**Background**

Food packers, timber dryers and shops with vacuum hold-down tables need steady rough vacuum at the machine. They want a self-contained oil-lubricated rotary vane vacuum pump with an electric motor, which stands on the hall floor and which their own fitters can service.

**Goals**

- Displace at least 250 m³/h on 50 Hz mains.
- Reach 1 mbar or lower on dry air.
- Handle damp air without water gathering in the oil.
- Blow out no visible oil mist. If the exhaust filtration clogs, the pump must show it and stay safe.
- Let no oil into the vacuum line when it stops.
- Run day and night in halls at 15 to 35 °C.
- Allow oil and exhaust filters to be changed with the vacuum line and motor in place.

**Constraints**

- At most 1,050 mm long, 700 mm wide and 500 mm high, and 250 kg with oil, for the users' hoists.
- No cooling water or compressed air is available.
- Supply is 400 V, three phases, 50 Hz, with at most 13 A.
- It must take a four-pole IEC 132 B5 motor: flange 300 mm, spigot 230 mm, four M12 screws on a 265 mm circle, shaft 38 x 80 mm.
- The vacuum line screws into an upright female G2 port. The exhaust hose fits a 60.3 mm tube.
- Moving parts are guarded to ISO 13857.
- 400 pumps a year, at a middle price: cost matters, but so does a long life.
- The maker is a machinery works with a foundry close by. There is no budget for permanent metal moulds, and its fitters can't set running clearances by shim or feel.

# The design

## What the brief asks of the stage

A four-pole motor turns at about 1,460 rpm, so 250 m³/h needs 2.9 litres a turn. I want a margin, because leakage takes its share.

Compression takes most power part of the way through a pump-down: 101,000 Pa x 0.083 m³/s / 2.72 = 3.1 kW for 297 m³/h. Friction comes on top. A 5.5 kW motor gives 5,500 / 153 rad/s = 36 N m and draws 11 A. A 7.5 kW motor would exceed the 13 A limit.

Air pressure across the rotor gives 0.1 N/mm² x 172 x 224 mm = 3.9 kN, or 1.9 kN on each bearing.

## Where the oil tank goes

Motor, coupling, stage and fan stand in one line, with the tank alongside. A tank on top would save width. But the valve chest's cover already lies 360 mm above the floor, and the tank is 238 mm deep even when laid flat. That makes 598 mm against a limit of 500.

A belt drive with the motor beside the stage would shorten the pump. Tank, stage and a 300 mm flange side by side come to about 837 mm, against 700. Direct drive also has no belt to tension.

There is no base frame. The iron cylinder carries the end plates, tank and inlet housing, and the drive end plate carries the coupling housing. Four bought rubber mounts stand below.

## Bore, rotor and three vanes

The bore is 200 mm, the rotor 172 mm, the length 224 mm and the eccentricity 13.9 mm. The largest cell holds 1.13 litres, so three give 3.4 litres a turn and 297 m³/h. Two vanes would give 265 m³/h, which leaves little for leakage. Four would give 308 m³/h, only 4% more for another slot and vane.

Each vane is 48 mm high and comes out 27.9 mm at most, so 20 mm stay in the slot. It weighs 0.23 kg. Centrifugal force presses it on the bore with 330 to 480 N, and no springs are needed. I make it of bare aluminium 2618, so that it wears before the bore if the oil fails. Aluminium grows more than iron: with vanes at 120 °C and the barrel at 80 °C, the 0.5 mm of cold end play shrinks to about 0.14 mm.

## A rotor gap that nobody sets

Rotor and bore nearly touch at the top, with 0.1 mm between them. Shims would suit a skilled fitter, but the brief rules them out. Instead, two dowels place each end plate, in holes bored from the bore and from the bearing seat. I expect a gap of 0.08 to 0.15 mm, and 0.03 mm with every error at its worst, all cold.

Needle bearings of 40 x 62 x 22 mm carry the rotor and leave it free lengthwise. The ground end plates hold it there, with 0.2 mm of play in all.

## Keeping water and oil where they belong

A 4 mm bore meters filtered air into the closed cell, so that vapour leaves before it condenses. At choked flow it passes 20 litres/s per cm² x 0.126 cm² = 2.5 litres/s, or 9 m³/h.

Four spring reeds let gas and oil into the valve chest. Its outlet sill lies 3 mm above their seat, which keeps them under oil.

At a stop, a light spring and the back flow shut a disc in the inlet. The ballast valve yields to suction, so the stage fills with air and draws in little oil.

## Taking the mist out

The blast meets a hood-shaped baffle that opens only downward, then a wire mesh pad and four glass fibre cartridges. Separated oil returns to the stage through a float valve, a 6 mm tube and a 1.5 mm jet.

A spring holds the bypass piston on its 30 mm seat with 42 N, so it opens at 42 / 707 mm² = 0.59 bar. A gauge shows the pressure before that. At 0.7 bar the tank cover feels 0.07 x 640 x 380 = 17 kN, or 1.1 kN on average on its 15 M8 screws. The middle one takes more, which must be worked out.

## Moving and cooling the oil

Tank pressure and the vacuum in the cells drive the oil, so there is no oil pump to buy or seal. The price is a thin flow when cold: I estimate 0.3 litres a minute at 12 °C, against 4 when warm.

I estimate 3 kW of heat and 50 W/K for the whole pump, of which the oil coil gives 21. The oil then runs 60 K above the room. Fins and fan alone would leave 29 W/K and a rise of 103 K, or 138 °C in a hall at 35 °C. So a coil of 12 mm steel tube runs round a 256 mm radial fan on the free shaft end. It takes about 7.5 m, and I butt weld it from two lengths.

## Making 400 a year

- **Castings** are poured in sand, which needs patterns but no metal moulds. Cylinder, end plates and coupling housing are grey iron. Tank, cover, lid, inlet housing and fans are aluminium A356. The shapes carry draft, fillets and machining stock, and one end plate pattern serves both ends.
- **The rotor** is ductile iron in one piece with its shaft, turned, slotted and ground.
- **Sheet parts** are punched or laser cut, and bent or rolled where needed. Hood and guards are 1.5 mm steel, powder coated.
- **Small valve parts** are turned or milled from brass, aluminium and PTFE.
- **Bought parts** are the motor, a 160 N m jaw coupling, bearings, seals, filters, gauge, valves, tube fittings and mounts.

## Order of assembly

1. Fit reeds, chest cover, ballast valve and jets to the cylinder.
2. Dowel and bolt the drive end plate, slide in rotor and vanes, and close with the other plate.
3. Add pump hub, coupling housing, fan guard, fan, tray, coil and oil tubes.
4. Dowel and bolt the tank from inside, then fit float valve, suction tube, baffle, separator, cover, cartridges and lid.
5. Add mounts, motor, inlet housing, hood and fittings, then connect the cables.

## Check against the brief

- **Displacement:** met, 297 m³/h against 250.
- **1 mbar:** to be tested.
- **Damp air:** to be tested, with 9 m³/h of ballast air.
- **Mist and clogging:** mist is to be tested. The gauge and the 0.59 bar bypass are there, but its pressure at full flow is to be tested. At 0.7 bar compression can take 171,000 Pa x 0.083 m³/s / 2.72 = 5.2 kW for a while. With friction that can overload the 5.5 kW motor, whose thermistors must then stop it through a relay in the buyer's starter. That relay isn't in the model and must be asked for.
- **No oil in the line:** to be tested. About 0.15 litres may enter the stage at a stop.
- **Continuous running at 15 to 35 °C:** to be tested. I expect oil at about 95 °C in the hottest hall, and a cold start needs its own trial.
- **Long life:** not shown. Bearing life and reed fatigue must be worked out, and vane and seal wear tested.
- **Service:** met. The cartridges reach 101 mm from the lid's centre and pass an opening of 105 mm radius. Oil leaves by a lever valve.
- **Size:** met, 938 x 625 x 442 mm over canister clips, inlet and eyebolt, within 1,050 x 700 x 500.
- **Mass:** estimated at 195 kg plus 6 kg of oil, to be weighed.
- **Water and compressed air:** met, none used.
- **Supply and motor:** met, 11 A at rated load against 13, on the IEC 132 B5 face. Clogged filters can raise that, so the starter's breaker must be set to 11 A.
- **Ports:** met, G2 inlet and 60.3 mm exhaust tube.
- **Guarding:** not shown at the cooling fan, whose blades run 25.5 mm behind 10 mm square holes, where 25 is asked. That margin is thin and the blades' front edges stay as cast, so they must be machined to length and the distance gauged on each pump. Missed at the coupling housing: its 10 mm slots ask for 80 mm, the fan there starts 19 mm beyond their ends, and a hand can reach them through the hood's open inlet bay. Its 7 mm slots over the fan ask for 20 mm, and have barely that even from the wall's cast outside. Both sets need a mesh or narrower slots before release.
- **Volume and tooling:** met, with no permanent moulds and no clearance to set.
- **Price:** not costed.

Three more points stay open. The worst-case rotor gap of 0.03 mm can close: a rotor as hot as the vanes, 40 K above the barrel, grows 86 x 0.000011 x 40 = 0.04 mm more. The drawn gap must be widened before release. About 0.3 litres of oil stay in the clean chamber's trough. The bare vane alloy needs a wear test.

design.py (build123d, millimetres) builds the pieces and their assembly, and ends with product, the parts list, where each made piece names the folder of its shop programs. Its other words: bodies: what moves as one, the first standing still; joins: how the copies of a body hold; joints: a tree, each at 0 in the pose drawn; holds_by: the pair that keeps a setting, or hand, or load; loose: taken away before the rest moves; stops: copies that meet at the end of a range; followers: pushed along until they touch; springs: their two ends; order: each copy with the way it comes from, and how far; show: about six seconds of the product at work; comes_out: pulls right out; beside: lies by the product; limbs: a latch, tab or flap that bends as part of its piece; yearly: how many are made in a year; spec: the ratings, loads, sizes and flows of such a product; drives: what moves each axis; tools: tool points with their payload; harnesses: wires and cables with their ends, holds and runs, cut to length; fills: oil, gas, sand, potting or vacuum in a vessel, not drawn; tolerances: datums, sizes and fits that matter, by piece. Part 1 of 7:

FILE: design.py
"""Oil-lubricated rotary vane vacuum pump, 300 m3/h, with oil tank, mist separator and 5.5 kW flange motor."""

from itertools import chain
from math import acos, atan2, cos, degrees, hypot, radians, sin, sqrt, tan
from typing import NamedTuple

from build123d import *


# Shop practice
DRAFT, POCKET_DRAFT, CAST_R, STOCK, CORE_PRINT = 1, 2, 3, 4, 40  # sand castings: draft, fillet, machining stock, length of prints
DRILL_POINT, RUN_OUT = 140, 3  # a blind thread is drilled so many pitches deeper
EDGE_BREAK, SHEET_BREAK = 0.5, 0.25  # edges that a hand meets: chamfered round machined faces, brushed on large sheet
GASKET_SHEET, GASKET = 1.2, 1  # as cut, and as the screws squeeze it
WASHER_T, REGISTER_PLAY, RIVET_D, RIVET_L = 1.6, 0.1, 2, 4
CLEAR = {3: 3.4, 4: 4.5, 5: 5.5, 6: 6.6, 8: 9, 10: 11, 12: 14.5}
M3, M4, M5, M6, M8, M10, M12, M16 = (3, 0.5), (4, 0.7), (5, 0.8), (6, 1), (8, 1.25), (10, 1.5), (12, 1.75), (16, 2)
M8_FINE, M10_FINE, M12_FINE = (8, 1), (10, 1), (12, 1.5)
G18, G14, G38, G12 = (9.73, 0.907), (13.16, 1.337), (16.66, 1.337), (20.96, 1.814)  # ISO 228: diameter, pitch
G34, G114, G112, G2 = (26.44, 1.814), (41.91, 2.309), (47.8, 2.309), (59.61, 2.309)

# Pump stage, from the shaft's axis; angles run from the top in the way of turning
AXIS_Z = 210
RPM = 1460
BORE_D, ROTOR_D, TOP_GAP, END_PLAY = 200, 172, 0.1, 0.2
ECC = (BORE_D - ROTOR_D) / 2 - TOP_GAP
CYL_X0, CYL_L = -6, 224
CYL_X1, CYL_MID = CYL_X0 + CYL_L, CYL_X0 + CYL_L / 2
CYL_WALL, CYL_FLANGE_R, CYL_FLANGE_T, CYL_BOLT_R = 12, 127, 22, 117
BARREL_OUTER = BORE_D / 2 + CYL_WALL
CYL_RIB_XS, CYL_RIB_R, CYL_RIB_T = [CYL_MID + 40 * k for k in (-1, 0, 1)], 122, (11, 6)  # thick at root and tip
CYL_BOLT_ANGLES = range(0, 360, 40)
DOWEL_ANGLES, DOWEL_D, DOWEL_L, DOWEL_SEAT = (100, 300), 8, 35, 12  # at the fan end; the drive end is its mirror image
DOWEL_M6, DOWEL_SLIP_D = DOWEL_D + 0.015, DOWEL_D + 0.05  # ISO 2338 m6, and its hole in the end plate
GALLERY_D, GALLERY_Z, GALLERY_RIB = 10, -ECC - CYL_BOLT_R, (40, 24, 24)  # the last: width at root and tip, height
KEEL_Z = GALLERY_Z - GALLERY_RIB[2] / 2
VANE_ANGLES = (60, 180, 300)
SLOT_W, SLOT_DEPTH = 8, 48.2
VANE_H, VANE_T, VANE_L, VANE_TIP_R = 48, 7.9, 223.5, 6  # at 120 C in a barrel of 80 C, 0.14 of end play is left
CHANNEL_XS, CHANNEL_W, CHANNEL_DEPTH = (-70, 0, 70), 12, 1
PLATE_T, PLATE_WEB, PLATE_BOSS_D, PLATE_BOSS_L, PLATE_HOLE_D, PLATE_CORE_D, PLATE_STOCK = 26, 15, 90, 44, 56, 49, 3
PLATE_POCKET_RS, PLATE_RIBS = (54, 98), {0: 10, 45: 24, 90: 10, 135: 24, 180: 22, 225: 24, 270: 10, 315: 24}  # angle: width
PLATE_RING, GALLERY_RING, RING_SQUEEZE = (205, 3), (11, 2), 0.25  # O-rings: bore, cord
BEARING_BORE, BEARING_D, BEARING_W, BEARING_AT = 40, 62, 22, 4  # NA4908
SLEEVE_BORE, SLEEVE_D, SLEEVE_L = 35, 42, 20
SLEEVE_AT = BEARING_AT + BEARING_W
SEAL_AT, SEAL_W = 29, 7  # two, back to back
KEEPER_DS, KEEPER_T, KEEPER_BOLT_R, KEEPER_ANGLES = (50, 88), 1, 38, (30, 150, 270)
CIRCLIP_T, CIRCLIP_GAP, CIRCLIP_GROOVE = 2, 20, (65, 2.15)  # DIN 472; the gap's half angle; the groove's diameter and width
OILWAY_AT, OIL_PLUG_L = BEARING_AT + BEARING_W / 2, 10
SHAFT_D, HUB_L, HUB_AT = 32, 35, SLEEVE_AT + SLEEVE_L
ROTOR_FACE, ROTOR_END, COLLAR_D = (CYL_L - END_PLAY) / 2, CYL_L / 2 + HUB_AT + HUB_L - 0.5, 47
ROTOR_SEATS = [(BEARING_BORE + 0.02, CYL_L / 2 + BEARING_AT, CYL_L / 2 + SLEEVE_AT - 0.2),  # diameter, from and to, from the rotor's middle
               (SLEEVE_BORE + 0.03, CYL_L / 2 + SLEEVE_AT - 0.2, CYL_L / 2 + HUB_AT - 0.2),
               (SHAFT_D - 0.02, CYL_L / 2 + HUB_AT - 0.2, ROTOR_END)]
RELIEF_W, RELIEF_DEPTH, CENTRE_D = 2, 0.3, 15  # grinding reliefs; centre holes DIN 332 D
KEY_W, KEY_H, KEY_L, KEY_SEAT, HUB_KEYWAY = 10, 8, 28, 5, 3.3  # DIN 6885 A
KEY_X = CYL_L / 2 + HUB_AT + HUB_L / 2

# Valve chest and the joint to the tank
PAD_Y, PAD_X = -155, (10, 202)
CHEST_Z, CHEST_BACK, CHEST_ROOM = (74, 143), 7, (28, 184, -128, -12)
CHEST_COVER_T, CHEST_RIM = 6, (10, 202, -151, 6)
CHEST_SCREWS = [(x, y) for x in (19.5, CYL_MID, 192.5) for y in (-141.5, -72.5, -3.5) if (x, y) != (CYL_MID, -72.5)]
SEAT_Z, SEAT_RISE, SEAT_PAD, PORT_D, PORT_Y = 98, 3, (37, 175, -118, -21), 20, -36
REED_XS = [52 + 36 * k for k in range(4)]
REED_W, REED_T, REED_ROOT_Y, REED_FREE, REED_TAIL, REED_LIFT = 28, 0.4, -80, 58, 36, 4
REED_HOLES, STOP_T = (-14, -28), 3
OUTLET = (48, 122, 101, 125)
BAR_Z, BAR_H = -42, 32
TANK_BOLTS = [(26, 108), (180, 108), (85, BAR_Z), (174, BAR_Z)]
TANK_PINS, TANK_PIN_L, TANK_PIN_SEAT, TANK_PIN_HOLE = [(138, 84), (138, BAR_Z)], 20, 13, (8.2, 8)  # the last: diameter, depth
PAD_GASKET_T, PAD_RECESS, OUTLET_GASKET, BALLAST_GASKET_D = 2, 1.6, (3, 9), 24  # the third: its edges, from the outlet
BALLAST_X, BALLAST_BORE, BALLAST_CONE_D, BALLAST_SEAT_D, BALLAST_SEAT_L = 40, 4, 6.5, 16, 14
BALLAST_DISC_D, BALLAST_DISC_T, BALLAST_PILOT, BALLAST_LIFT, BALLAST_SPRING_L = 14, 4, (5.6, 2), 3, 20
BALLAST_FLAT, BALLAST_ROOM, BALLAST_POCKET_D, BALLAST_DUCT_D = 4.2, (12, 17), 7, 5.5  # the second: diameter, length
BALLAST_SPRING = {"wire": 0.4, "outer": 6.7, "active_coils": 22, "free_length": 22, "fitted_length": BALLAST_SPRING_L}
RETURN_X, RETURN_Y, RETURN_FACE, RETURN_PLUG_L = 191, -138, CYL_X1, 8
JET_HEAD, JET_L, JET_RELIEF, JET_SLOT = (8, 3), 7, (4.6, 2), (1.2, 1.2)
RETURN_SEAT, RETURN_BORE = 14, 1.5
INJECTION_XS, INJECTION_Z, INJECTION_BORE, GALLERY_PLUG_L = [CYL_MID + 76 * k for k in (-1, 0, 1)], GALLERY_Z + 8, 2, 8
FEED_X, FEED_FACE, FEED_SPOT_D = 68, 82, 23

# Inlet, from the middle of its joint face
INLET_X, INLET_FACE, INLET_OFFSET = 112, 139, 45
INLET_BOX, INLET_BOX_T = (-70, 70, -62, 68), 37
INLET_SCREWS, INLET_SCREW_SEAT = [(x, z) for x in (-59, 59) for z in (-51, 57)], 25
INLET_SLOTS, INLET_SLOT_W, INLET_SLOT_Z = (-35, 0, 35), 26, (-47, 52)
BARREL_R, BARREL_WALL, BARREL_Z, BARREL_TOP, SADDLE_R = 42, 7, 40, 81, 28
INLET_SEAT_THREAD, INLET_SEAT_Z, INLET_SEAT_H, INLET_BORE, INLET_THREAD_L = (68, 1.5), 51, 30, 50, 26
SEAT_R, SEAT_FLOOR = INLET_SEAT_THREAD[0] / 2, INLET_SEAT_H - INLET_THREAD_L
THROAT_D, GUIDE_D, BARREL_RELIEF = 58, 19, (INLET_SEAT_THREAD[0] + 0.4, 3)
SEAT_RING, SEAT_THREAD_L, SEAT_RELIEF, SEAT_NECK_D, SEAT_NECK_L = (62, 2), 15, 4, 57.5, 8
SEAT_LUG_W, SEAT_LUG_BORE, SEAT_LOCK_Z, SEAT_LOCK_L = 8, 38, 75.5, 8
SCREEN_D, SCREEN_T, SCREEN_Z, SCREEN_GROOVE = 52, 2, -1.6, (55, 2.15)  # under a circlip DIN 472
GAUZE_D, GAUZE_T, GAUZE_PITCH, GAUZE_HOLE = 48, 0.6, 4, 3.2
DISC_D, DISC_T, DISC_HUB_D, DISC_HUB_L, DISC_LIFT, STEM_D, STEM_L = 55, 1.5, 13, 4, 12, 8, 30
FACING_BORE, FACING_T, FACING_PILOT = 46, 1.5, 0.7
CAP_D, CAP_DEPTH, CAP_T, CAP_OFF = 65, 14, 1.5, 60
DISC_Z = INLET_SEAT_Z - SEAT_NECK_L - FACING_T - DISC_T
INLET_SPRING_L, SPRING_POCKET_D, STEM_BORE_L = 44, 5.5, 18
INLET_SPRING = {"wire": 0.3, "outer": 5, "active_coils": 70, "free_length": 66.5, "fitted_length": INLET_SPRING_L}

# Coupling, its housing and the motor: IEC 132 B5
COUPLING_D, COUPLING_GAP, SPIDER_T, SPIDER_RS, JAWS = 65, 20, 15, (15, 20), 4
HOUSING_X = CYL_X1 + PLATE_T
HOUSING_WEB, HOUSING_BOLT_R, CORNERS, QUARTERS = 16, 75, (45, 135, 225, 315), (0, 90, 180, 270)
BELL_RS, BELL_KNEES, DRUM_TAPER = (96, 124), (290, 317), 1  # neck and drum, and where they meet the shoulder
BELL_WALL, SPIGOT_DEPTH, HOUSING_FACE_D = 9, 6, 200
HEAD_RELIEF = (16, 9)  # diameter and depth, for the head of the end plate's top screw
BELL_VENT_X, BELL_VENT_W, BELL_VENT_ZS = (274, 310), 10, [19 * (k - 2.5) for k in range(6)]  # air in
RING_VENT_XS, RING_VENT_W, RING_VENT_ZS = [330 + 13 * k for k in range(4)], 7, [(-86, -6), (6, 98)]  # air out
MOTOR_SHAFT_D, MOTOR_SHAFT_L = 38, 80
MOTOR_X = CYL_X1 + HUB_AT + HUB_L + COUPLING_GAP + MOTOR_SHAFT_L
FLANGE_D, FLANGE_T, SPIGOT_D, FLANGE_PCD = 300, 14, 230, 265
SPIGOT_L, FLANGE_RECESS, MOTOR_KEY_L = 4, (107, 6), 70  # the second: radius, depth
JOURNAL_R, CORE_SHAFT_R = 22.5, 26
MOTOR_BEARING_XS, MOTOR_BEARING_R, MOTOR_BEARING_W, MOTOR_BALLS, MOTOR_BALL_R = (16, 283), 42.5, 19, 9, 6  # 6209
CORE_X, CAGE_R, AIR_GAP, STATOR_R = (85, 235), 55, 0.4, 88
CAGE_BARS, CAGE_BAR_D, CAGE_BAR_R, CAGE_RING = 28, 7, 50, (38, 14)  # the last: inner radius, length
STATOR_SLOTS, STATOR_SLOT_RS, TOOTH_W, WINDING_HEAD = 36, (57, 74), 5, (80, 40)  # the last: outer radius, length
SHIELD_WALL, SHIELD_REGISTER, SHIELD_HUB_R = 7, 4, 50
FRAME_R, SHIELD_R, FRAME_X, FRAME_END = 96, 93, (46, 290), 312
FLANGE_GROOVE, GUSSET = (11, 20, 4), (118, 5)  # angle, diameter, depth; radius, thickness
NIPPLE_PAD, NIPPLE_PAD_R = (8, 32, -12, 9), 97  # at the foot of the groove
EARTH_PAD, EARTH_PAD_Y = (112, 130, 40, 58), 112
FIN_R, FIN_X, FIN_PITCH, FIN_T, FINS = 118, (48, 61, 287), 12.3, (4.4, 2), 12  # start, full height, end; thick at root and tip
TIE_R, TIE_X, LUG_R, LUG_W, LUG_XS = 100, 24, 106, 17, (38, 303)
COWL_R, COWL_T, COWL_X, COWL_KNEE, COWL_END, COWL_END_R, COWL_SCREW_X = 120, 1.5, 290, 360, 383, 88, 306
GRILLE_RS, GRILLE_PITCH, GRILLE_HOLE = (23, 83), 9.5, 7.2
MOTOR_FAN_X, MOTOR_FAN_RS, MOTOR_FAN_T, MOTOR_FAN_BLADES = (320, 360), (28, 85), 3, 7
NECK_X, NECK_Y, NECK_HALF = (194, 270), 84, 50
MOTOR_PLATE_AT, MOTOR_PLATE_SIZE, MOTOR_PLATE_RIVETS = (231, 101, NECK_HALF), (50, 34, 0.5), (-20, 20)
BOX_X, BOX_Y, BOX_HALF, BOX_NOTCH, BOX_LID_T = (160, 286), (121, 172), 60, (12, 29), 3  # the fourth: width, depth
BOX_SCREWS = [(x, z) for x in (BOX_X[0] + 6, BOX_X[1] - 6) for z in (6 - BOX_HALF, BOX_HALF - 6)]
EYE_X, EYE_Z, EYE_BOSS_D, EYE_TURN = 261, 170, 46, 40
EYE_POST_D, EYE_FLARE_Z, EYE_RIB_T, EYE_RIB_HALVES, EYE_RIB_Z = 24, (120, 138), 10, (64, 27), 60
MOTOR_EYE_AT, MOTOR_EYE_TURN = (173, FIN_PITCH, 121), -22


class Gland(NamedTuple):
    """A cable gland to EN 62444 in the terminal box's lower wall, with the cable that it grips."""
    at: Vector
    thread: tuple
    thread_l: float
    flats: float
    length: float
    bore: float
    cable_d: float


# Inside of the terminal box, from the middle of the motor's face
BOX_WALL, GLAND_WALL, BOX_FLOOR, BOX_RIM, GLAND_Y = 4, 10, BOX_Y[0] + 5, BOX_Y[1] - GASKET, 147
BOX_SEAT, BOX_PLAY, BOX_LIP = 2, 0.2, 2.5  # what locates board, terminal block and lid: depth, play on each side, wall
BOARD_AT, BOARD_SIZE, BOARD_T = Vector(226, BOX_FLOOR - BOX_SEAT, 3), (64, 40, 4), 18  # the second: length, width, corner radius
BOARD_RIB = 2, 9, 4  # between neighbouring lugs: width, length, height
STUD_PITCH, STUD_ZS, STUD_COLLAR = 22, (-8, 18), (10, 1.5)  # the second: root and tip, from the board's top; the last: diameter, height
STUD_XS, STUD_YS = (STUD_PITCH, 0, -STUD_PITCH), (STUD_PITCH / 2, -STUD_PITCH / 2)  # on the board, whose y points down
STUD_ROWS = (("U1", "V1", "W1"), ("W2", "U2", "V2"))  # IEC 60034-8: lower and upper row, from the left of the open box
BOARD_SCREW_XS, BOARD_GRIP, BOARD_WELL_D = (-STUD_PITCH / 2, STUD_PITCH / 2), 13, 9
LUG_T, NUT_H, LINK_W, LINK_T, SPRING_WASHER = 0.8, 4.7, 10, 1.5, (5.3, 11, 1.2)  # the last is DIN 6796: bore, outside, thickness
LEAD_LUG_Z = BOARD_T + STUD_COLLAR[1]
LINK_Z = LEAD_LUG_Z + LUG_T + NUT_H
SUPPLY_LUG_Z = LINK_Z + LINK_T
EARTH_AT, EARTH_BOSS_D = Vector(178, BOX_FLOOR + 18, 14), 14
PTC_BLOCK_AT, PTC_BLOCK, PTC_PITCH = Vector(270, BOX_FLOOR + 12, -2), (19, 18, 14), 10
PTC_INSERT, PTC_ENTRY_Z, PTC_ENTRY_D, PTC_CLAMP_YS = (2.8, 5, 14), 5, 4, (-4, 4)  # the first: bore, outside, length
DUCT_XS, DUCT_W, DUCT_SILL_Y, DUCT_ZS = (198, 238, 266), 12, 90, [BOARD_AT.Z + 35 * side for side in (-1, 1)]  # the first: mouth, sill, far side
GROMMET_DEPTH, GROMMET_LIP, LEAD_D, PTC_SLEEVE_D = 6, 2, 3, 2.7
SUPPLY_GLAND = Gland(at=Vector(223, GLAND_Y, -BOX_HALF), thread=(25, 1.5), thread_l=9, flats=29, length=26, bore=17, cable_d=13)
PTC_GLAND = Gland(at=Vector(259, GLAND_Y, -BOX_HALF), thread=(16, 1.5), thread_l=8, flats=19, length=22, bore=10, cable_d=6.2)
GLAND_COLLAR, GLAND_SEAL_L, GLAND_LIP = 5, 9, 2

# Wiring; lengths are free lengths between two holds
LINE_AMPS, PHASE_AMPS, PTC_AMPS = 11, 6.4, 0.002
PHASE_COLOURS = {"V": "brown", "U": "black", "W": "grey"}  # L1, L2, L3 in this order turn the motor clockwise, seen from its cowl
PTC_COLOURS = {1: "white", 2: "brown"}
LEAD_XS, LEAD_DUCT_LS, LEAD_BOX_L = (257, 251, 245), ((53, 59, 70), (56, 62, 74)), 31  # the first: where they leave the winding's head
PTC_LEAD_XS, PTC_FORK_AT = (263, 261), (267, 143, 25)  # at the winding's head and in the grommet; where the sleeve ends
PTC_LEAD_LS = 55, 28, (16, 18)  # in the duct, on to the sleeve's end, and the two tails
LEAD_LUG_ANGLES, SUPPLY_LUG_ANGLES, EARTH_LUG_ANGLE = (180, 0), (205, 180, 160), 180
SUPPLY_CORE_LS, PTC_CORE_LS, EARTH_CORE_L, EARTH_LOOP = (39, 30, 35), (35, 38), 90, [(200, 152, -38), (178, 152, -28)]
JACKET_IN, SUPPLY_CABLE_L, PTC_CABLE_L = 3, 490, 490  # the jacket past the wall; from the gland to the far end on the floor
CABLE_BEND, CABLE_TURN, CABLE_RUN = 80, 45, 400  # radius down to the floor; angle from the rear toward the pump; reach


class Wheel(NamedTuple):
    """A radial fan; air enters within eye_d."""
    d: float
    eye_d: float
    depth: float
    blades: int
    hub_d: float
    hub_l: float
    bore: float


# Fans and oil cooler
COOLER_FAN = Wheel(d=256, eye_d=164, depth=58, blades=12, hub_d=56, hub_l=HUB_L, bore=SHAFT_D + 0.02)
COUPLING_FAN = Wheel(d=206, eye_d=134, depth=70, blades=8, hub_d=62, hub_l=MOTOR_SHAFT_L - HUB_L, bore=MOTOR_SHAFT_D + 0.02)
FAN_PLATE, BLADE_T, FAN_FACE_RIM, FAN_WASHER_D, FAN_WASHER_T = (3, 8), (6.4, 4), 3, 46, 5  # back and front; at root and tip
OIL_TUBE, RETURN_TUBE, TUBE_CHAMFER = 12, 6, 0.5
TUBE_WALL, TUBE_BEND = {OIL_TUBE: 1.2, RETURN_TUBE: 1}, {OIL_TUBE: 30, RETURN_TUBE: 15}
COIL_R, COIL_X, COIL_PITCH, COIL_FULL_TURNS = 149, -107, 13.5, 7
BANJO = {OIL_TUBE: (G14, 16, 22, 38), RETURN_TUBE: (G18, 11, 16, 27)}  # thread, height of the tube, block, reach
SOCKET = {OIL_TUBE: 18, RETURN_TUBE: 13}
BANJO_SEAL = {OIL_TUBE: (14, 18, 1.5), RETURN_TUBE: (10, 14, 1)}  # DIN 7603 A: bore, outside, thickness
UNION_X, UNION_L, RETURN_RUN_Z, RETURN_RISE_XS = 70, 48, -76, (330, 270)
RETURN_VALVE_L, RETURN_VALVE_BORE, RETURN_BALL_D, RETURN_BALL_Z, RETURN_BALL_LIFT = 41, 4, 5, 14, 1.5
TRAY_T, TRAY_Z, TRAY_X1, TRAY_HALVES, TRAY_SCREWS = 5, -185, 44, (162, 58), [(-45, -158), (45, -158)]
COMB_T, COMB_SEAT_D, COMB_SCREWS, SIDE_COMB_Z, SIDE_COMB_SCREWS = 12, OIL_TUBE + 0.2, (-100, -10), 65, (-108, 17)

# Fan guard, across the hood behind the coil
GUARD_X, GUARD_FOOT_X, GUARD_GAP, GUARD_TANK_Y, GUARD_HOLE_R, GUARD_PITCH, GUARD_RIM = 3.5, 24, 9, -157, CYL_FLANGE_R + 5, 13, 4
GUARD_FEET, GUARD_SCREW, GUARD_SPOT_D, DIMPLE = [(16, -145), (16, 145)], (-55, 125), 24, (16, 5.5)  # the last: diameter, height
LEG_HOLE_D, LEG_SLOT_L, COMB_SLOT_GAP = OIL_TUBE + 4, 44, 2.7

# Hood
HOOD_T, HOOD_BEND, HOOD_LIP = 1.5, 2, 19
HOOD_X0, HOOD_X1, HOOD_HALF, HOOD_TOP, HOOD_BOTTOM = -137, 397, 171, 170, -197
SLOPE_Y, SLOPE_ANGLE = 93, 50
SLOPE_L = (HOOD_HALF - SLOPE_Y) / cos(radians(SLOPE_ANGLE))
SLOPE_Z = HOOD_TOP - SLOPE_L * sin(radians(SLOPE_ANGLE))
NOTCH_X, NOTCH_Y = -3, -154
VENT, VENT_PITCH, VENT_X, VENT_COLUMNS, VENT_EDGE = 10, 15, -115, 9, 157.5
POST_X, POST_YS, POST_Z, POST_SPOT_D = 229, (-50, 50), 95, 17
POST_FLATS, POST_STUD_L, POST_RELIEF = 13, 12, (6.2, 2.5)
END_SCREWS, END_NOTCH_YS, END_NOTCH = [(-135, -168), (135, -168)], (-48, 48), (24, 42, 10)  # the last: width, twice the height, radius
BAY_X, BAY_R = (INLET_X + INLET_BOX[0] - 3, INLET_X + INLET_BOX[1] + 3), 12
ARCH_W, ARCH_AT, EYE_HOLE_D, HOOD_HOLE_D, INTAKE_ROWS = 98, 63, 60, 7, 12  # the arch lies on the slope, over the inlet
COLLAR_L, COLLAR_SEAM, BULKHEAD_X, BULKHEAD_R = 19.5, 0.5, 319, BELL_RS[1] + 4

# Tank, from the lower left corner of its joint face
TANK_Y, TANK_Z = -334, 38
TANK_L, TANK_H, TANK_D, TANK_WALL = 640, 380, 176, 7
TANK_CORNER, TANK_EDGE, FILLER_EDGE = 10, 8, 5
TANK_BACK, TANK_PAD, ALLOY_STOCK = TANK_D - 8, PAD_Y - TANK_Y, 3
RISE = AXIS_Z - TANK_Z
EDGE, COLUMN_R, MIDDLE_SCREW = 13, 11, (435, 190)
COVER_SCREWS = [*[(x, z) for x in (EDGE, TANK_L - EDGE) for z in (EDGE, 131, 249, TANK_H - EDGE)],
                *[(x, EDGE) for x in (167, 320, 473)], *[(x, TANK_H - EDGE) for x in (167, 350, 473)], MIDDLE_SCREW]
WALL_X, FLOOR_Z, PARTITION = 135, 91, 6
TROUGH_RAMP, TROUGH_Z = (455, 478), FLOOR_Z - 12  # the float lies in a trough of the clean chamber's floor
STEP_X, STEP_Y, STEP_Z = 560, 59, 47
FILLER_AT, FILLER_L, FILLER_SPOT_D = (37, 147, 357), 11, 42
FILLER_CORNER = [(-15, 110), (64, 115, 26), (86, TANK_D + 15), (-15, TANK_D + 15)]
FILLER_WALL_X, FILLER_WALL_Y, DUCT_R, FOOT_BOSS, FOOT_PAD_R, END_PAD_STOCK = 90, 103, 11, (24, 25), 24, 5
END_PAD, GAUGE_PAD_R, SOCKET_PAD_R, DRAIN_PAD = -1, 18, 28, (71, 5, 44)  # the last: length, lower and upper edge
GAUGE_AT, SOCKET_AT, DRAIN_AT, SAMPLER_AT = (96, 252), (96, BAR_Z + RISE), (54, 20), (19, 30)  # y, z
EXHAUST_AT, EXHAUST_L, EXHAUST_SPOT_D, PIPE_THREAD_L, PIPE_RELIEF = (635.5, 126, 312), 61.5, 64, 16, 4
EXHAUST_TUBE, SOCKET_TUBE = (60.3, 52.3), (48.3, 35.7)  # outside, bore
PICKUP_X, PICKUP_Z, PICKUP_Y, STRAINER_Y, STRAINER_Z = 585, 66, (145, 160), 30, 25  # the third: mouth and floor of the tube's socket
STRAINER_R, STRAINER_H, STRAINER_NECK = 15, 15, (8, 10)
WELL_AT, WELL_D, WELL_SPOT_Y, WELL_SPOT_D = (612, 140, STEP_Z), 7, 154, 48  # the spot face is open to the back
TANK_BOLT_SEAT, TANK_BOLT_SPOT_D = 165, 20
RATING_AT, RATING_SIZE, RATING_RIVETS = (586, 21), (62, 34, 0.5), (-28, 28)
LEDGE_Y, SEPARATOR_T, SEPARATOR_RIM, PLENUM = 115, 8, (146, 393, 102, 351), (161, 378, 117, 336)
LEDGE_T, WINDOW_Z, PLENUM_DRAIN = 9, (304, 360), (12, (360, 148))
LEDGE_SEAT = (SEPARATOR_RIM[0] - 1, SEPARATOR_RIM[1] + 12, SEPARATOR_RIM[2] - 1, SEPARATOR_RIM[3] + 2, 10)
PLENUM_X, PLENUM_Z = sum(PLENUM[:2]) / 2, sum(PLENUM[2:]) / 2
SEPARATOR_SCREWS = [(x, z) for x in (154, PLENUM_X, 385) for z in (110, PLENUM_Z, 343) if (x, z) != (PLENUM_X, PLENUM_Z)]
DEMISTER_W, DEMISTER_T, DEMISTER_ROWS, DEMISTER_GAP, MESH_W, MESH_T, SPACER_DS = 200, 1, 12, 10, 196, 15, (22, 16)
SPACER_L, DEMISTER_WALL_L = DEMISTER_GAP + DEMISTER_T + MESH_T, DEMISTER_W - 6 * DEMISTER_T
BAFFLE_Y, BAFFLE_T, BAFFLE_SCREWS, BAFFLE_BOSS_D = 154, 2, [(85, 195), (85, 250)], 16
BAFFLE_X, BAFFLE_ZS = (42, 128), (170, 302)  # hem and roof
BAFFLE_FACE_Y, BAFFLE_RIM_Y = BAFFLE_Y - SPACER_L - BAFFLE_T, TANK_BACK - 1.5

# Float valve of the oil return, from its pivot
FLOAT_PORT, FLOAT_SPOT_D = (WELL_AT[0], 128, TROUGH_Z + 18), 17  # in the tank
FLOAT_BOSS_X, FLOAT_BOSS_Y, FLOAT_BOSS_Z = 600, FLOAT_PORT[1] - 2, 131
FLOAT_BOLT_AT, FLOAT_BOLT_HOLE_D, FLOAT_COLLAR = (26, -10), 10, (15, 3)  # the last: diameter, height
FORK_T, FORK_SLOT, FORK_FLOOR = 14, 8.4, 8
FORK_X, FORK_Z = (-6, 14), (-18.5, 11)
FLOAT_SEAT_Z, FLOAT_SEAT_D, FLOAT_SEAT_L, FLOAT_SEAT_H = -14, 5, 6, 3
FLOAT_SEAT_BORE, FLOAT_DUCT_D = 2, 3
FLOAT_LEVER_T, FLOAT_ARM_Z, FLOAT_HEEL_Z, FLOAT_PIN_D = 8, (-3.5, 2.5), (4, 7), 3
FLOAT_PAD_D, FLOAT_PAD_T = 6, 4
FLOAT_D, FLOAT_H, FLOAT_ARM, FLOAT_THREAD_L, FLOAT_SWING = 80, 14, 56, 8, 10

# Bypass valve between the mist filters, from the separator plate's face; it opens at 0.6 bar, and passes the whole flow at 0.7
BYPASS_THREAD, BYPASS_THREAD_L, BYPASS_RELIEF = (38, 1.5), 12, (35.7, 3)
BYPASS_SEAL = (38.3, 44, 2)  # DIN 7603 A: bore, outside, thickness
BYPASS_FLATS, BYPASS_L, BYPASS_BORE = 46, 49, 38
BYPASS_SEAT_D, BYPASS_SEAT_Z = 30, 6
BYPASS_PORTS, BYPASS_PORT_D, BYPASS_PORT_Z = 6, 14, 14
PISTON_D, PISTON_L, PISTON_FLOOR, PISTON_POCKET_D, PISTON_LIFT = BYPASS_BORE - 0.8, 26, 4, 26, 10  # the play leaves hot PTFE room to grow
RETAINER_Z, RETAINER_T, RETAINER_PILOT, RETAINER_VENT_D = BYPASS_SEAT_Z + PISTON_L + PISTON_LIFT, 2, (21, 4), 8
BYPASS_CLIP_T, BYPASS_GROOVE = 1.5, (40, 1.6)  # DIN 472
BYPASS_SPRING = {"wire": 1.8, "outer": 25, "active_coils": 7, "free_length": 72, "fitted_length": PISTON_L + PISTON_LIFT - PISTON_FLOOR}

# Cover and service lid
COVER_FACE, COVER_FALL, COVER_FALL_L, COVER_ROOM = -62, 3, 100, -54
RIBS, RIB_PITCH, RIB_R, RIB_H, RIB_END, RIB_GAP_R = 18, 19, 5.2, 1.7, 18, 153
LID_AT, LID_D, LID_T, LID_SEAT, LID_OPENING, LID_RING = (267, 212), 286, 10, -53, 210, (232, 4)
LID_SCREWS, LID_GRIP = [(x, z) for x in (-94, 94) for z in (-94, 94)], 3.5
ELEMENTS = [(LID_AT[0] + x, LID_AT[1] + z) for x in (-46, 46) for z in (-46, 46)]
ELEMENT_D, ELEMENT_L, ELEMENT_THREAD, ELEMENT_RING = 72, 136, (36, 1.5), (42, 3)
ELEMENT_THREAD_L, ELEMENT_CAP, ELEMENT_CORE_RS, ELEMENT_SLOT_PITCH, PORES, PORE_W = 10, 8, (21, 23), 23, 8, 2
SIGHT_AT, SIGHT_SPOT_D, LID_RECESS_D = (2.5, -29, 57), 36, LID_D + 3  # the oil stands at 61 when filled, and at 52 in running

# Fittings on the tank's end
FLAT_SEAL_D, FLAT_SEAL_T, PLUG_BORE = 34, 1.5, 19
FILLER_D, FILLER_H, FILLER_RIBS, FILLER_PLATE_D, FILLER_PLATE_T, FILLER_PIN_D = 37, 17, 10, 34, 0.6, 2.5
SIGHT_THREAD_L, SIGHT_H, SIGHT_PANE_Z, SIGHT_PANE = 9, 7, 3, (22, 3)
GAUGE_R, GAUGE_BACK, GAUGE_RIM, PANE_T, DIAL_R, DIAL_Z, DIAL_SWEEP, ARBOR_D = 24.5, 10, 37, 1.5, 23, 32, 270, 2
SOCKET_L, SOCKET_DEPTH, REDUCER_L, NIPPLE_L, G38_L, AIR_BORE = 51, 20, 11, 22, 11, 11
ELBOW_LS, ELBOW_D, ELBOW_BEND = (37, 46), 22, 22
FILTER_TILT, FILTER_TURN = 40.5, 22
FILTER_R, FILTER_FLOOR, FILTER_RIM, FILTER_PORT, CLIP_PIVOT = 41, 59, 125, (0, -54, 93), (45, 0, 97)
FILTER_T, FILTER_LIP_R, FILTER_SEAL_T, FILTER_SQUEEZE, CLIP_WIRE, CLIP_PIN = 1.2, 47.5, 2, 0.5, 2.2, 2.6
CARTRIDGE_RS, CARTRIDGE_TOP, CARTRIDGE_CAP, PLEATS = (19, 31), FILTER_RIM + 3.5, 4, 24
ADAPTER_L, BALL_AT, BALL_VALVE_L, BALL_R, BALL_BORE = 9, 23, 47, 7.5, 8
SAMPLER_STEPS = [(22, 0, 15), (28, 15, 18), (20, 18, 52), (22, 52, 56), (19, 56, 77)]  # diameter, from, to
SAMPLER_NUTS, SAMPLER_OUTLET_Z, SAMPLER_SLOT_Z, SAMPLER_PIN_Z = [(25, 0, 12), (24, 21, 32)], 47, 65, 72
BALL_STEM_D, BALL_SQUARE, LEVER_HUB_R, LEVER_HUB_Z, LEVER_L, LEVER_Z = 6, (-2, 2, -2, 2, 17, 21), 11.5, (13.2, 21), 72, (21, 29)

# Rubber mounts, on the floor
MOUNT_D, MOUNT_H, STUD_L = 50, 40, 20
MOUNT_PLATE_T, MOUNT_NUT_D, MOUNT_NUT_L = 2.5, 16, 11
FOOT_Z = MOUNT_H - AXIS_Z
SOLE = (Axis.Z, FOOT_Z)
FOOT_T, FOOT_HALF, LEG_Z = 24, 28, (FOOT_Z + 4, -60)
CYL_LEG_T, CYL_LEG_Y, CYL_TOE_Y, HOUSING_LEG_T, HOUSING_LEG_Y, HOUSING_TOE_Y = 34, -45, -60, 16, -10, -20
CYL_FOOT, HOUSING_FOOT, TANK_FEET = (FEED_X, 88), (350, 88), [(60, 29), (530, 29)]
TRAY_SEAT = (TRAY_X1 - 10, TRAY_X1, -70, 130, FOOT_Z, FOOT_Z + FOOT_T + 1)
SPARE_MOUNT_AT = (680, -352, MOUNT_D / 2)

X, Y, Z = Vector(1, 0, 0), Vector(0, 1, 0), Vector(0, 0, 1)
UP = (Align.CENTER, Align.CENTER, Align.MIN)
CUT = Mode.SUBTRACT


# ---------------------------------------------------------------- features that recur

def facing(point, way, x_dir=None):
    """The place at a point whose z points along way."""
    return Plane(origin=point, x_dir=x_dir, z_dir=way).location


def up(z):
    return Pos(0, 0, z)


def around(r, angle, z=0):
    """y and z at a radius and angle from an axis at height z."""
    return r * sin(radians(angle)), z + r * cos(radians(angle))


def grid(pitch, count):
    """The points of a square pattern about the origin."""
    steps = [(k - (count - 1) / 2) * pitch for k in range(count)]
    return [(u, v) for u in steps for v in steps]


def block(x0, x1, y0, y1, z0, z1, mode=Mode.ADD):
    with Locations((x0, y0, z0)):
        Box(x1 - x0, y1 - y0, z1 - z0, align=Align.MIN, mode=mode)


def bosses(points, way, d, length, mode=Mode.ADD):
    with Locations(*[facing(p, way) for p in points]):
        Cylinder(d / 2, length, align=UP, mode=mode)


def holes(points, way, d, depth):
    bosses(points, way, d, depth, CUT)


class Holes(NamedTuple):
    """Like holes: their mouths, the way in, diameter and full depth. They are "drilled", "reamed", "bored" or "flat" at the bottom; a thread has a pitch."""
    points: list
    way: Vector
    d: float
    depth: float
    kind: str = "drilled"
    pitch: float = 0

    @property
    def mouths(self):
        return self.points, self.way, self.d

    @property
    def is_fit(self):
        return self.kind in ("reamed", "bored")

    @property
    def drill_d(self):
        return round(self.d - (0.3 if self.is_fit else self.pitch), 1)

    @property
    def drill_depth(self):
        return self.depth + (1.5 if self.is_fit else RUN_OUT * self.pitch)

    @property
    def tip_depth(self):
        return self.drill_depth + (0 if self.kind == "flat" else self.drill_d / 2 / tan(radians(DRILL_POINT / 2)))


def tapped(points, way, thread, depth):
    return Holes(points, way, thread[0], depth, pitch=thread[1])


def drill(*sets):
    """Cuts holes as the tools leave them, with the drill's run-out and point."""
    rooms = []
    for like in sets:
        with BuildPart(mode=Mode.PRIVATE) as hole:
            Cylinder(like.d / 2, like.depth, align=UP)
            if like.tip_depth > like.depth:
                turned((0, 0), (like.drill_d / 2, 0), (like.drill_d / 2, like.drill_depth), (0, like.tip_depth))
        rooms += [facing(p, like.way) * hole.part for p in like.points]
    add(rooms, mode=CUT)


def faced(*points):
    """Takes the stock off outer faces, each given by the point where it crosses its axis."""
    with Locations(*[facing(p, p) for p in points]):
        Cylinder(2 * TANK_L, 5 * STOCK, align=UP, mode=CUT)


def blend(r=CAST_R):
    """Fillets the corner that the last feature makes with the casting."""
    fillet(edges(Select.NEW), r)


def rims(shape, axis, at, outermost=False):
    """The outlines of the flat faces that cross an axis at one place."""
    outlines = [face.outer_wire() for face in shape.faces().filter_by(axis).filter_by_position(axis, at - 0.001, at + 0.001)]
    return [max(outlines, key=lambda outline: outline.length)] if outermost else outlines


def break_rims(part, levels):
    """Chamfers the outlines of machined faces, each given by its axis and its place on it."""
    chamfer(list(dict.fromkeys(edge for level in levels for rim in rims(part, *level) for edge in rim.edges())), EDGE_BREAK)


def break_sole(part):
    """Chamfers the outline of a foot's machined sole."""
    sole = rims(part, *SOLE)[0]
    inner, outer, clear = (Face(sole.offset_2d(k * EDGE_BREAK, Kind.INTERSECTION)) for k in (-1, 1, 2))
    with BuildPart() as waste:
        extrude(clear, 2 * EDGE_BREAK, dir=Z)
        loft([inner, up(2 * EDGE_BREAK) * outer], ruled=True, mode=CUT)
    add(waste.part, mode=CUT)


def break_mouths(points, way, d):
    """Chamfers the mouths of round pockets; way leads in."""
    with Locations(*[facing(Vector(p) - way * EDGE_BREAK, way) for p in points]):
        Cone(d / 2 + 2 * EDGE_BREAK, d / 2 - EDGE_BREAK, 3 * EDGE_BREAK, align=UP, mode=CUT)


def cut_edges(sheet, t):
    """The edges in which a sheet's two sides meet its cut faces."""
    normals = {}
    for face in sheet.faces():
        for edge in face.edges():
            normals.setdefault(edge, []).append(face.normal_at(edge @ 0.5))
    return ShapeList(edge for edge, ways in normals.items() if abs(ways[0].dot(ways[-1])) < 0.5 and abs(edge.length - t) > 0.001)


def panel(u0, u1, v0, v1, r):
    """A rectangle with round corners, from its edges."""
    with BuildSketch() as outline:
        with Locations(((u0 + u1) / 2, (v0 + v1) / 2)):
            RectangleRounded(u1 - u0, v1 - v0, r)
    return outline.sketch


def figure(*corners):
    """A polygon; a third number at a corner is its radius."""
    with BuildSketch() as outline:
        Polygon(*[c[:2] for c in corners], align=None)
        for u, v, r in [c for c in corners if len(c) == 3]:
            fillet(outline.vertices().sort_by_distance((u, v, 0))[0], r)
    return outline.sketch

def sharp_corners(sketch):
    ends = [(edge @ t, edge % t) for edge in sketch.edges() for t in (0, 1)]
    meetings = [(vertex, [way for at, way in ends if (at - Vector(vertex)).length < 0.001]) for vertex in sketch.vertices()]
    return [vertex for vertex, (one, other) in meetings if abs(one.dot(other)) < 0.999]


def along_x(sketch, x0, x1, mode=Mode.ADD):
    """Extrudes a sketch in y and z."""
    extrude(Plane.YZ.offset(x0) * sketch, x1 - x0, dir=X, mode=mode)


def along_y(sketch, y0, y1, mode=Mode.ADD):
    """Extrudes a sketch in x and z."""
    extrude(Plane.XZ.offset(-y0) * sketch, y1 - y0, dir=Y, mode=mode)


def along_z(sketch, z0, z1, mode=Mode.ADD):
    extrude(Plane.XY.offset(z0) * sketch, z1 - z0, dir=Z, mode=mode)


def drafted(sketch, y0, y1, mode=Mode.ADD, edge=0, angle=DRAFT, true_at=None):
    """Extrudes a sketch in x and z with draft, narrowing toward y1, where its edge may be rounded. It has the sketch's size at y0, or at true_at."""
    with BuildPart() as prism:
        along_y(sketch, y0, y1)
        sides = prism.faces().filter_by(Axis.Y, reverse=True)
        draft(sides, Plane(origin=(0, y0 if true_at is None else true_at, 0), z_dir=Y * (y1 - y0)), angle)
        if edge:
            fillet(prism.edges().group_by(Axis.Y)[-1 if y1 > y0 else 0], edge)
    add(prism.part, mode=mode)


def parted(sketch, y0, y1, mode=Mode.ADD, edge=0):
    """Extrudes a sketch in x and z with draft, both ways from a parting at y = 0."""
    with BuildPart() as halves:
        for y in (y0, y1):
            drafted(sketch, 0, y, edge=edge)
    add(halves.part, mode=mode)


def sand_pocket(sketch, top, floor, angle=POCKET_DRAFT):
    """The room of a cast pocket, from a sketch in x and y, with draft and a filleted floor."""
    with BuildPart() as pocket:
        along_z(sketch, floor, top)
        draft(pocket.faces().filter_by(Axis.Z, reverse=True), Plane(origin=(0, 0, top), z_dir=-Z), angle)
        fillet(pocket.edges().group_by(Axis.Z)[0], CAST_R)
    return pocket.part


def turned(*corners, at=(0, 0, 0), mode=Mode.ADD):
    """Revolves (radius, z) corners about an upright axis."""
    revolve(Pos(at) * (Plane.XZ * figure(*corners)), Axis(at, Z), mode=mode)


def turned_x(*corners, z=0, mode=Mode.ADD):
    """Revolves (x, radius) corners about an axis along x."""
    revolve(Pos(0, 0, z) * figure(*corners), Axis((0, 0, z), X), mode=mode)


def hexagon(flats, z0, z1, mode=Mode.ADD):
    with BuildSketch() as outline:
        RegularPolygon(flats / 2, 6, major_radius=False)
    along_z(outline.sketch, z0, z1, mode)


def bevelled_hexagon(flats, z0, z1, corner_d):
    """A hexagon whose corners are turned off to a diameter and bevelled at both ends."""
    r, bevel = flats / 2 - 0.2, (corner_d - flats) / 3
    with BuildPart() as prism:
        hexagon(flats, z0, z1)
        turned((0, z0), (r, z0), (corner_d / 2, z0 + bevel), (corner_d / 2, z1 - bevel), (r, z1), (0, z1), mode=Mode.INTERSECT)
    add(prism.part)


def ring_groove(ring, point, way):
    """The groove of an O-ring in a face."""
    bore = ring[0]
    with BuildSketch(Plane(origin=point, z_dir=way)) as groove:
        Circle(bore / 2 + groove_width(ring))
        Circle(bore / 2, mode=CUT)
    extrude(groove.sketch, groove_depth(ring), dir=way, mode=CUT)


def groove_width(ring):
    return 1.35 * ring[1]


def groove_depth(ring):
    return ring[1] * (1 - RING_SQUEEZE)


def sleeve(bore, d, length):
    with BuildPart() as part:
        Cylinder(d / 2, length, align=UP)
        Cylinder(bore / 2, length, align=UP, mode=CUT)
    return part.part


def spring(sizes):
    return sleeve(sizes["outer"] - 2 * sizes["wire"], sizes["outer"], sizes["fitted_length"])


def flat(outline, thickness, screws, d, windows=()):
    """A flat piece with screw holes and windows."""
    with BuildPart() as part:
        with BuildSketch():
            add(outline)
            for window in windows:
                add(window, mode=CUT)
            with Locations(*screws):
                Circle(d / 2, mode=CUT)
        extrude(amount=thickness)
    return part.part


def disc(d, at=(0, 0)):
    with BuildSketch() as outline:
        with Locations(at):
            Circle(d / 2)
    return outline.sketch


def swept(path, d, wall=0):
    with BuildPart() as part:
        with BuildSketch(Plane(origin=path @ 0, z_dir=path % 0)):
            Circle(d / 2)
            if wall:
                Circle(d / 2 - wall, mode=CUT)
        sweep(path=path)
    return part.part


def bent(points, d, radius, wall=0):
    """Tube or wire through corner points."""
    with BuildLine() as path:
        FilletPolyline(*points, radius=radius)
    return swept(path.wire(), d, wall)


# ---------------------------------------------------------------- pump stage

def bolt_circle(x, angles):
    return [(x, *around(CYL_BOLT_R, a, -ECC)) for a in angles]


def cylinder_end_holes(x, way):
    """The oil gallery is drilled half way from each end."""
    return [Holes([(x, 0, GALLERY_Z)], way, GALLERY_D, CYL_L / 2 + 1), tapped(bolt_circle(x, CYL_BOLT_ANGLES), way, M8, 16),
            Holes(bolt_circle(x, [a * way.X for a in DOWEL_ANGLES]), way, DOWEL_D, DOWEL_SEAT + 1, "bored")]


BALLAST_MOUTH, RETURN_MOUTH = [(BALLAST_X, PAD_Y + PAD_RECESS, BAR_Z)], [(RETURN_X, PAD_Y, BAR_Z)]
RETURN_PORT, FEED_PORT = [(RETURN_FACE, RETURN_Y, BAR_Z)], [(FEED_X, FEED_FACE, GALLERY_Z)]
GALLERY_MOUTHS, INJECTION_SEATS = ([(x, 0, z) for x in INJECTION_XS] for z in (KEEL_Z, INJECTION_Z))
GUARD_SEAT = [(GUARD_X + HOOD_T + DIMPLE[1], *GUARD_SCREW)]
BALLAST_STOP, PAD_TO_BORE = BALLAST_SEAT_L + BALLAST_DISC_T, 62
CYLINDER_HOLES = {
    "fan end": cylinder_end_holes(CYL_X0, X),
    "drive end": cylinder_end_holes(CYL_X1, -X),
    "tray": [tapped([(TRAY_X1, y, z) for y, z in TRAY_SCREWS], X, M6, 13)],
    "guard": [tapped(GUARD_SEAT, X, M6, 10)],
    "chest": [tapped([(x, y, CHEST_Z[1]) for x, y in CHEST_SCREWS], -Z, M6, 11)],
    "reeds": [Holes([(x, PORT_Y, SEAT_Z) for x in REED_XS], -Z, PORT_D, 26),
              tapped([(x, REED_ROOT_Y + y, SEAT_Z) for x in REED_XS for y in REED_HOLES], -Z, M6, 11)],
    "tank": [tapped([(x, PAD_Y, z) for x, z in TANK_BOLTS], Y, M10, 17),
             Holes([(x, PAD_Y, z) for x, z in TANK_PINS], Y, DOWEL_D, TANK_PIN_SEAT + 1, "reamed")],
    "ballast": [Holes(BALLAST_MOUTH, Y, BALLAST_DUCT_D, PAD_TO_BORE), Holes(BALLAST_MOUTH, Y, BALLAST_DISC_D, BALLAST_STOP + BALLAST_LIFT, "flat"),
                Holes(BALLAST_MOUTH, Y, BALLAST_ROOM[0], BALLAST_STOP + BALLAST_ROOM[1], "flat"),
                Holes(BALLAST_MOUTH, Y, BALLAST_POCKET_D, BALLAST_STOP + BALLAST_SPRING_L, "flat")],
    "return port": [tapped(RETURN_PORT, -X, G18, 10), Holes(RETURN_PORT, -X, 8.8, RETURN_SEAT, "flat"),
                    tapped([(RETURN_FACE - RETURN_SEAT, RETURN_Y, BAR_Z)], -X, M6, JET_L + 2)],
    "return duct": [Holes(RETURN_MOUTH, Y, 6, PAD_TO_BORE), tapped(RETURN_MOUTH, Y, M8_FINE, RETURN_PLUG_L + 2)],
    "inlet": [tapped([(INLET_X + x, INLET_FACE, z) for x, z in INLET_SCREWS], -Y, M8, 17)],
    "feed": [Holes(FEED_PORT, -Y, 9, FEED_FACE), tapped(FEED_PORT, -Y, G14, 14)],
    # the jets go in across the gallery
    "gallery": [tapped(GALLERY_MOUTHS, Z, M10_FINE, GALLERY_PLUG_L + 2), Holes(GALLERY_MOUTHS, Z, 9, INJECTION_Z - KEEL_Z, "flat")],
    "injection": [tapped(INJECTION_SEATS, Z, M6, JET_L + 4.5)],
    "foot": [tapped([(*CYL_FOOT, FOOT_Z)], Z, M10, 13)],
}
CYLINDER_RIMS = {"inlet": (Axis.Y, INLET_FACE), "fan end": (Axis.X, CYL_X0), "drive end": (Axis.X, CYL_X1)}


def cylinder_form():
    """The casting's outside, parted at y = 0, with its machining stock"""
    x0, x1, (root, tip) = CYL_X0 - CORE_PRINT, CYL_X1 + CORE_PRINT, CYL_RIB_T
    box_x0, box_x1, box_z0, box_z1 = INLET_BOX
    (foot_x, foot_y), (wide, narrow, height) = CYL_FOOT, GALLERY_RIB
    with BuildPart() as part:
        turned_x((x0, 0), (x0, BARREL_OUTER), (x1, BARREL_OUTER), (x1, 0), z=-ECC)
        # oil gallery, valve chest, ballast bar and inlet pad
        along_x(figure((-wide / 2, KEEL_Z + height), (-narrow / 2, KEEL_Z, 8), (narrow / 2, KEEL_Z, 8), (wide / 2, KEEL_Z + height)), x0, x1)
        blend(3 * CAST_R)
        parted(panel(PAD_X[0] - 3, PAD_X[1] + 3, CHEST_Z[0] - 3, CHEST_Z[1] + STOCK + 1.5, 4), PAD_Y - STOCK, CHEST_BACK, edge=4)
        blend(2 * CAST_R)
        drafted(panel(PAD_X[0], x1 - 15, BAR_Z - BAR_H / 2, BAR_Z + BAR_H / 2, 6), 0, PAD_Y - STOCK, true_at=PAD_Y)
        blend(2 * CAST_R)
        drafted(panel(INLET_X + box_x0, INLET_X + box_x1, box_z0, box_z1, 12), 0, INLET_FACE + STOCK, true_at=INLET_FACE)
        blend(2 * CAST_R)
        # leg with the oil feed, and foot
        parted(panel(foot_x - CYL_LEG_T / 2, foot_x + CYL_LEG_T / 2, *LEG_Z, 6), CYL_LEG_Y, FEED_FACE + STOCK, edge=4)
        blend(2 * CAST_R)
        parted(panel(foot_x - FOOT_HALF, foot_x + FOOT_HALF, FOOT_Z - STOCK - 1.5, FOOT_Z + FOOT_T, 4), CYL_TOE_Y, foot_y + FOOT_HALF, edge=3)
        blend()
        # ribs and flanges
        for x in CYL_RIB_XS:
            turned_x((x - root / 2, 0), (x - root / 2, BARREL_OUTER - 2), (x - tip / 2, CYL_RIB_R, 2), (x + tip / 2, CYL_RIB_R, 2),
                     (x + root / 2, BARREL_OUTER - 2), (x + root / 2, 0), z=-ECC)
            blend()
        for end, back, lean in ((CYL_X0 - 3 * STOCK, CYL_X0 + CYL_FLANGE_T, 4), (CYL_X1 + 3 * STOCK, CYL_X1 - CYL_FLANGE_T, -4)):
            turned_x((end, 0), (end, CYL_FLANGE_R, 2), (back, CYL_FLANGE_R, 2), (back + lean, BARREL_OUTER - 5), (back + lean, 0), z=-ECC)
            blend()
        parted(panel(CYL_X0 - STOCK - 1.5, CYL_X1 + STOCK + 1.5, -BORE_D, BORE_D, 1), -BORE_D, BORE_D, Mode.INTERSECT)
    return part.part


def bore_core():
    """The bore with the inlet slots, whose bridges carry the vanes"""
    r, x0, x1 = BORE_D / 2 - STOCK, CYL_X0 - CORE_PRINT, CYL_X1 + CORE_PRINT
    with BuildPart() as core:
        turned_x((x0, 0), (x0, r), (x1, r), (x1, 0), z=-ECC)
        parted(panel(x0 + 1, x1 - 1, -BORE_D, BORE_D, 1), -BORE_D, BORE_D, Mode.INTERSECT)
        for x in INLET_SLOTS:
            drafted(panel(INLET_X + x - INLET_SLOT_W / 2, INLET_X + x + INLET_SLOT_W / 2, *INLET_SLOT_Z, 10), r / 2, INLET_FACE + CORE_PRINT / 2, true_at=r)
    return core.part


def chest_core():
    """The valve chest with its raised seat, and the way to the tank, whose sill keeps the reeds under oil"""
    x0, x1, y0, _ = CHEST_ROOM
    floor, top = SEAT_Z - SEAT_RISE, CHEST_Z[1] + STOCK
    with BuildPart() as core:
        along_z(panel(*CHEST_ROOM, 9), floor, top + 5)
        fillet(core.edges().group_by(Axis.Z)[0], CAST_R)
        along_z(panel(*SEAT_PAD, 3), floor, SEAT_Z + STOCK, CUT)
        fillet(core.faces().sort_by(Axis.Z)[0].inner_wires()[0].edges(), SEAT_RISE - 0.5)
        parted(panel(x0 - 4, x1 + 4, top - 2, top + CORE_PRINT, 4), y0 - 4, CHEST_BACK + 5, edge=3)
        drafted(panel(*OUTLET, 8), y0 + 5, PAD_Y - CORE_PRINT / 2, true_at=PAD_Y)
    return core.part


def round_outlet(margin):
    x0, x1, z0, z1 = OUTLET
    return panel(x0 - margin, x1 + margin, z0 - margin, z1 + margin, 8 + margin)


def make_cylinder():
    """Grey iron: ribbed barrel, valve chest, tank pads, inlet pad and foot"""
    with BuildPart() as part:
        add(cylinder_form())
        add([bore_core(), chest_core()], mode=CUT)
        faced(X * CYL_X0, X * CYL_X1, Y * PAD_Y, Y * INLET_FACE, Z * FOOT_Z, Z * CHEST_Z[1])
        block(*TRAY_SEAT, CUT)
        holes([(CYL_X0, 0, -ECC)], X, BORE_D, CYL_L)
        along_z(panel(*SEAT_PAD, 3), SEAT_Z, CHEST_Z[1], CUT)
        holes(FEED_PORT, Y, FEED_SPOT_D, 2 * STOCK)
        # the gaskets lie in recesses, so that the tank bears on the pads metal to metal
        along_y(round_outlet(OUTLET_GASKET[1]), PAD_Y, PAD_Y + PAD_RECESS, CUT)
        holes(BALLAST_MOUTH, -Y, BALLAST_GASKET_D, PAD_RECESS)
        holes(BALLAST_MOUTH, Y, BALLAST_SEAT_D, BALLAST_SEAT_L)
        holes(GUARD_SEAT, -X, GUARD_SPOT_D, STOCK)
        break_rims(part, CYLINDER_RIMS.values())
        break_sole(part)
        drill(*chain(*CYLINDER_HOLES.values()))
    return part.part


def plate_pockets():
    """The fields between an end plate's ribs."""
    with BuildSketch() as fields:
        add(disc(2 * PLATE_POCKET_RS[1], (-ECC, 0)))
        Circle(PLATE_POCKET_RS[0], mode=CUT)
        for angle, width in PLATE_RIBS.items():
            Rectangle(CYL_FLANGE_R, width, rotation=angle, align=(Align.MIN, Align.CENTER), mode=CUT)
        fillet(sharp_corners(fields), 7)
    return fields.sketch
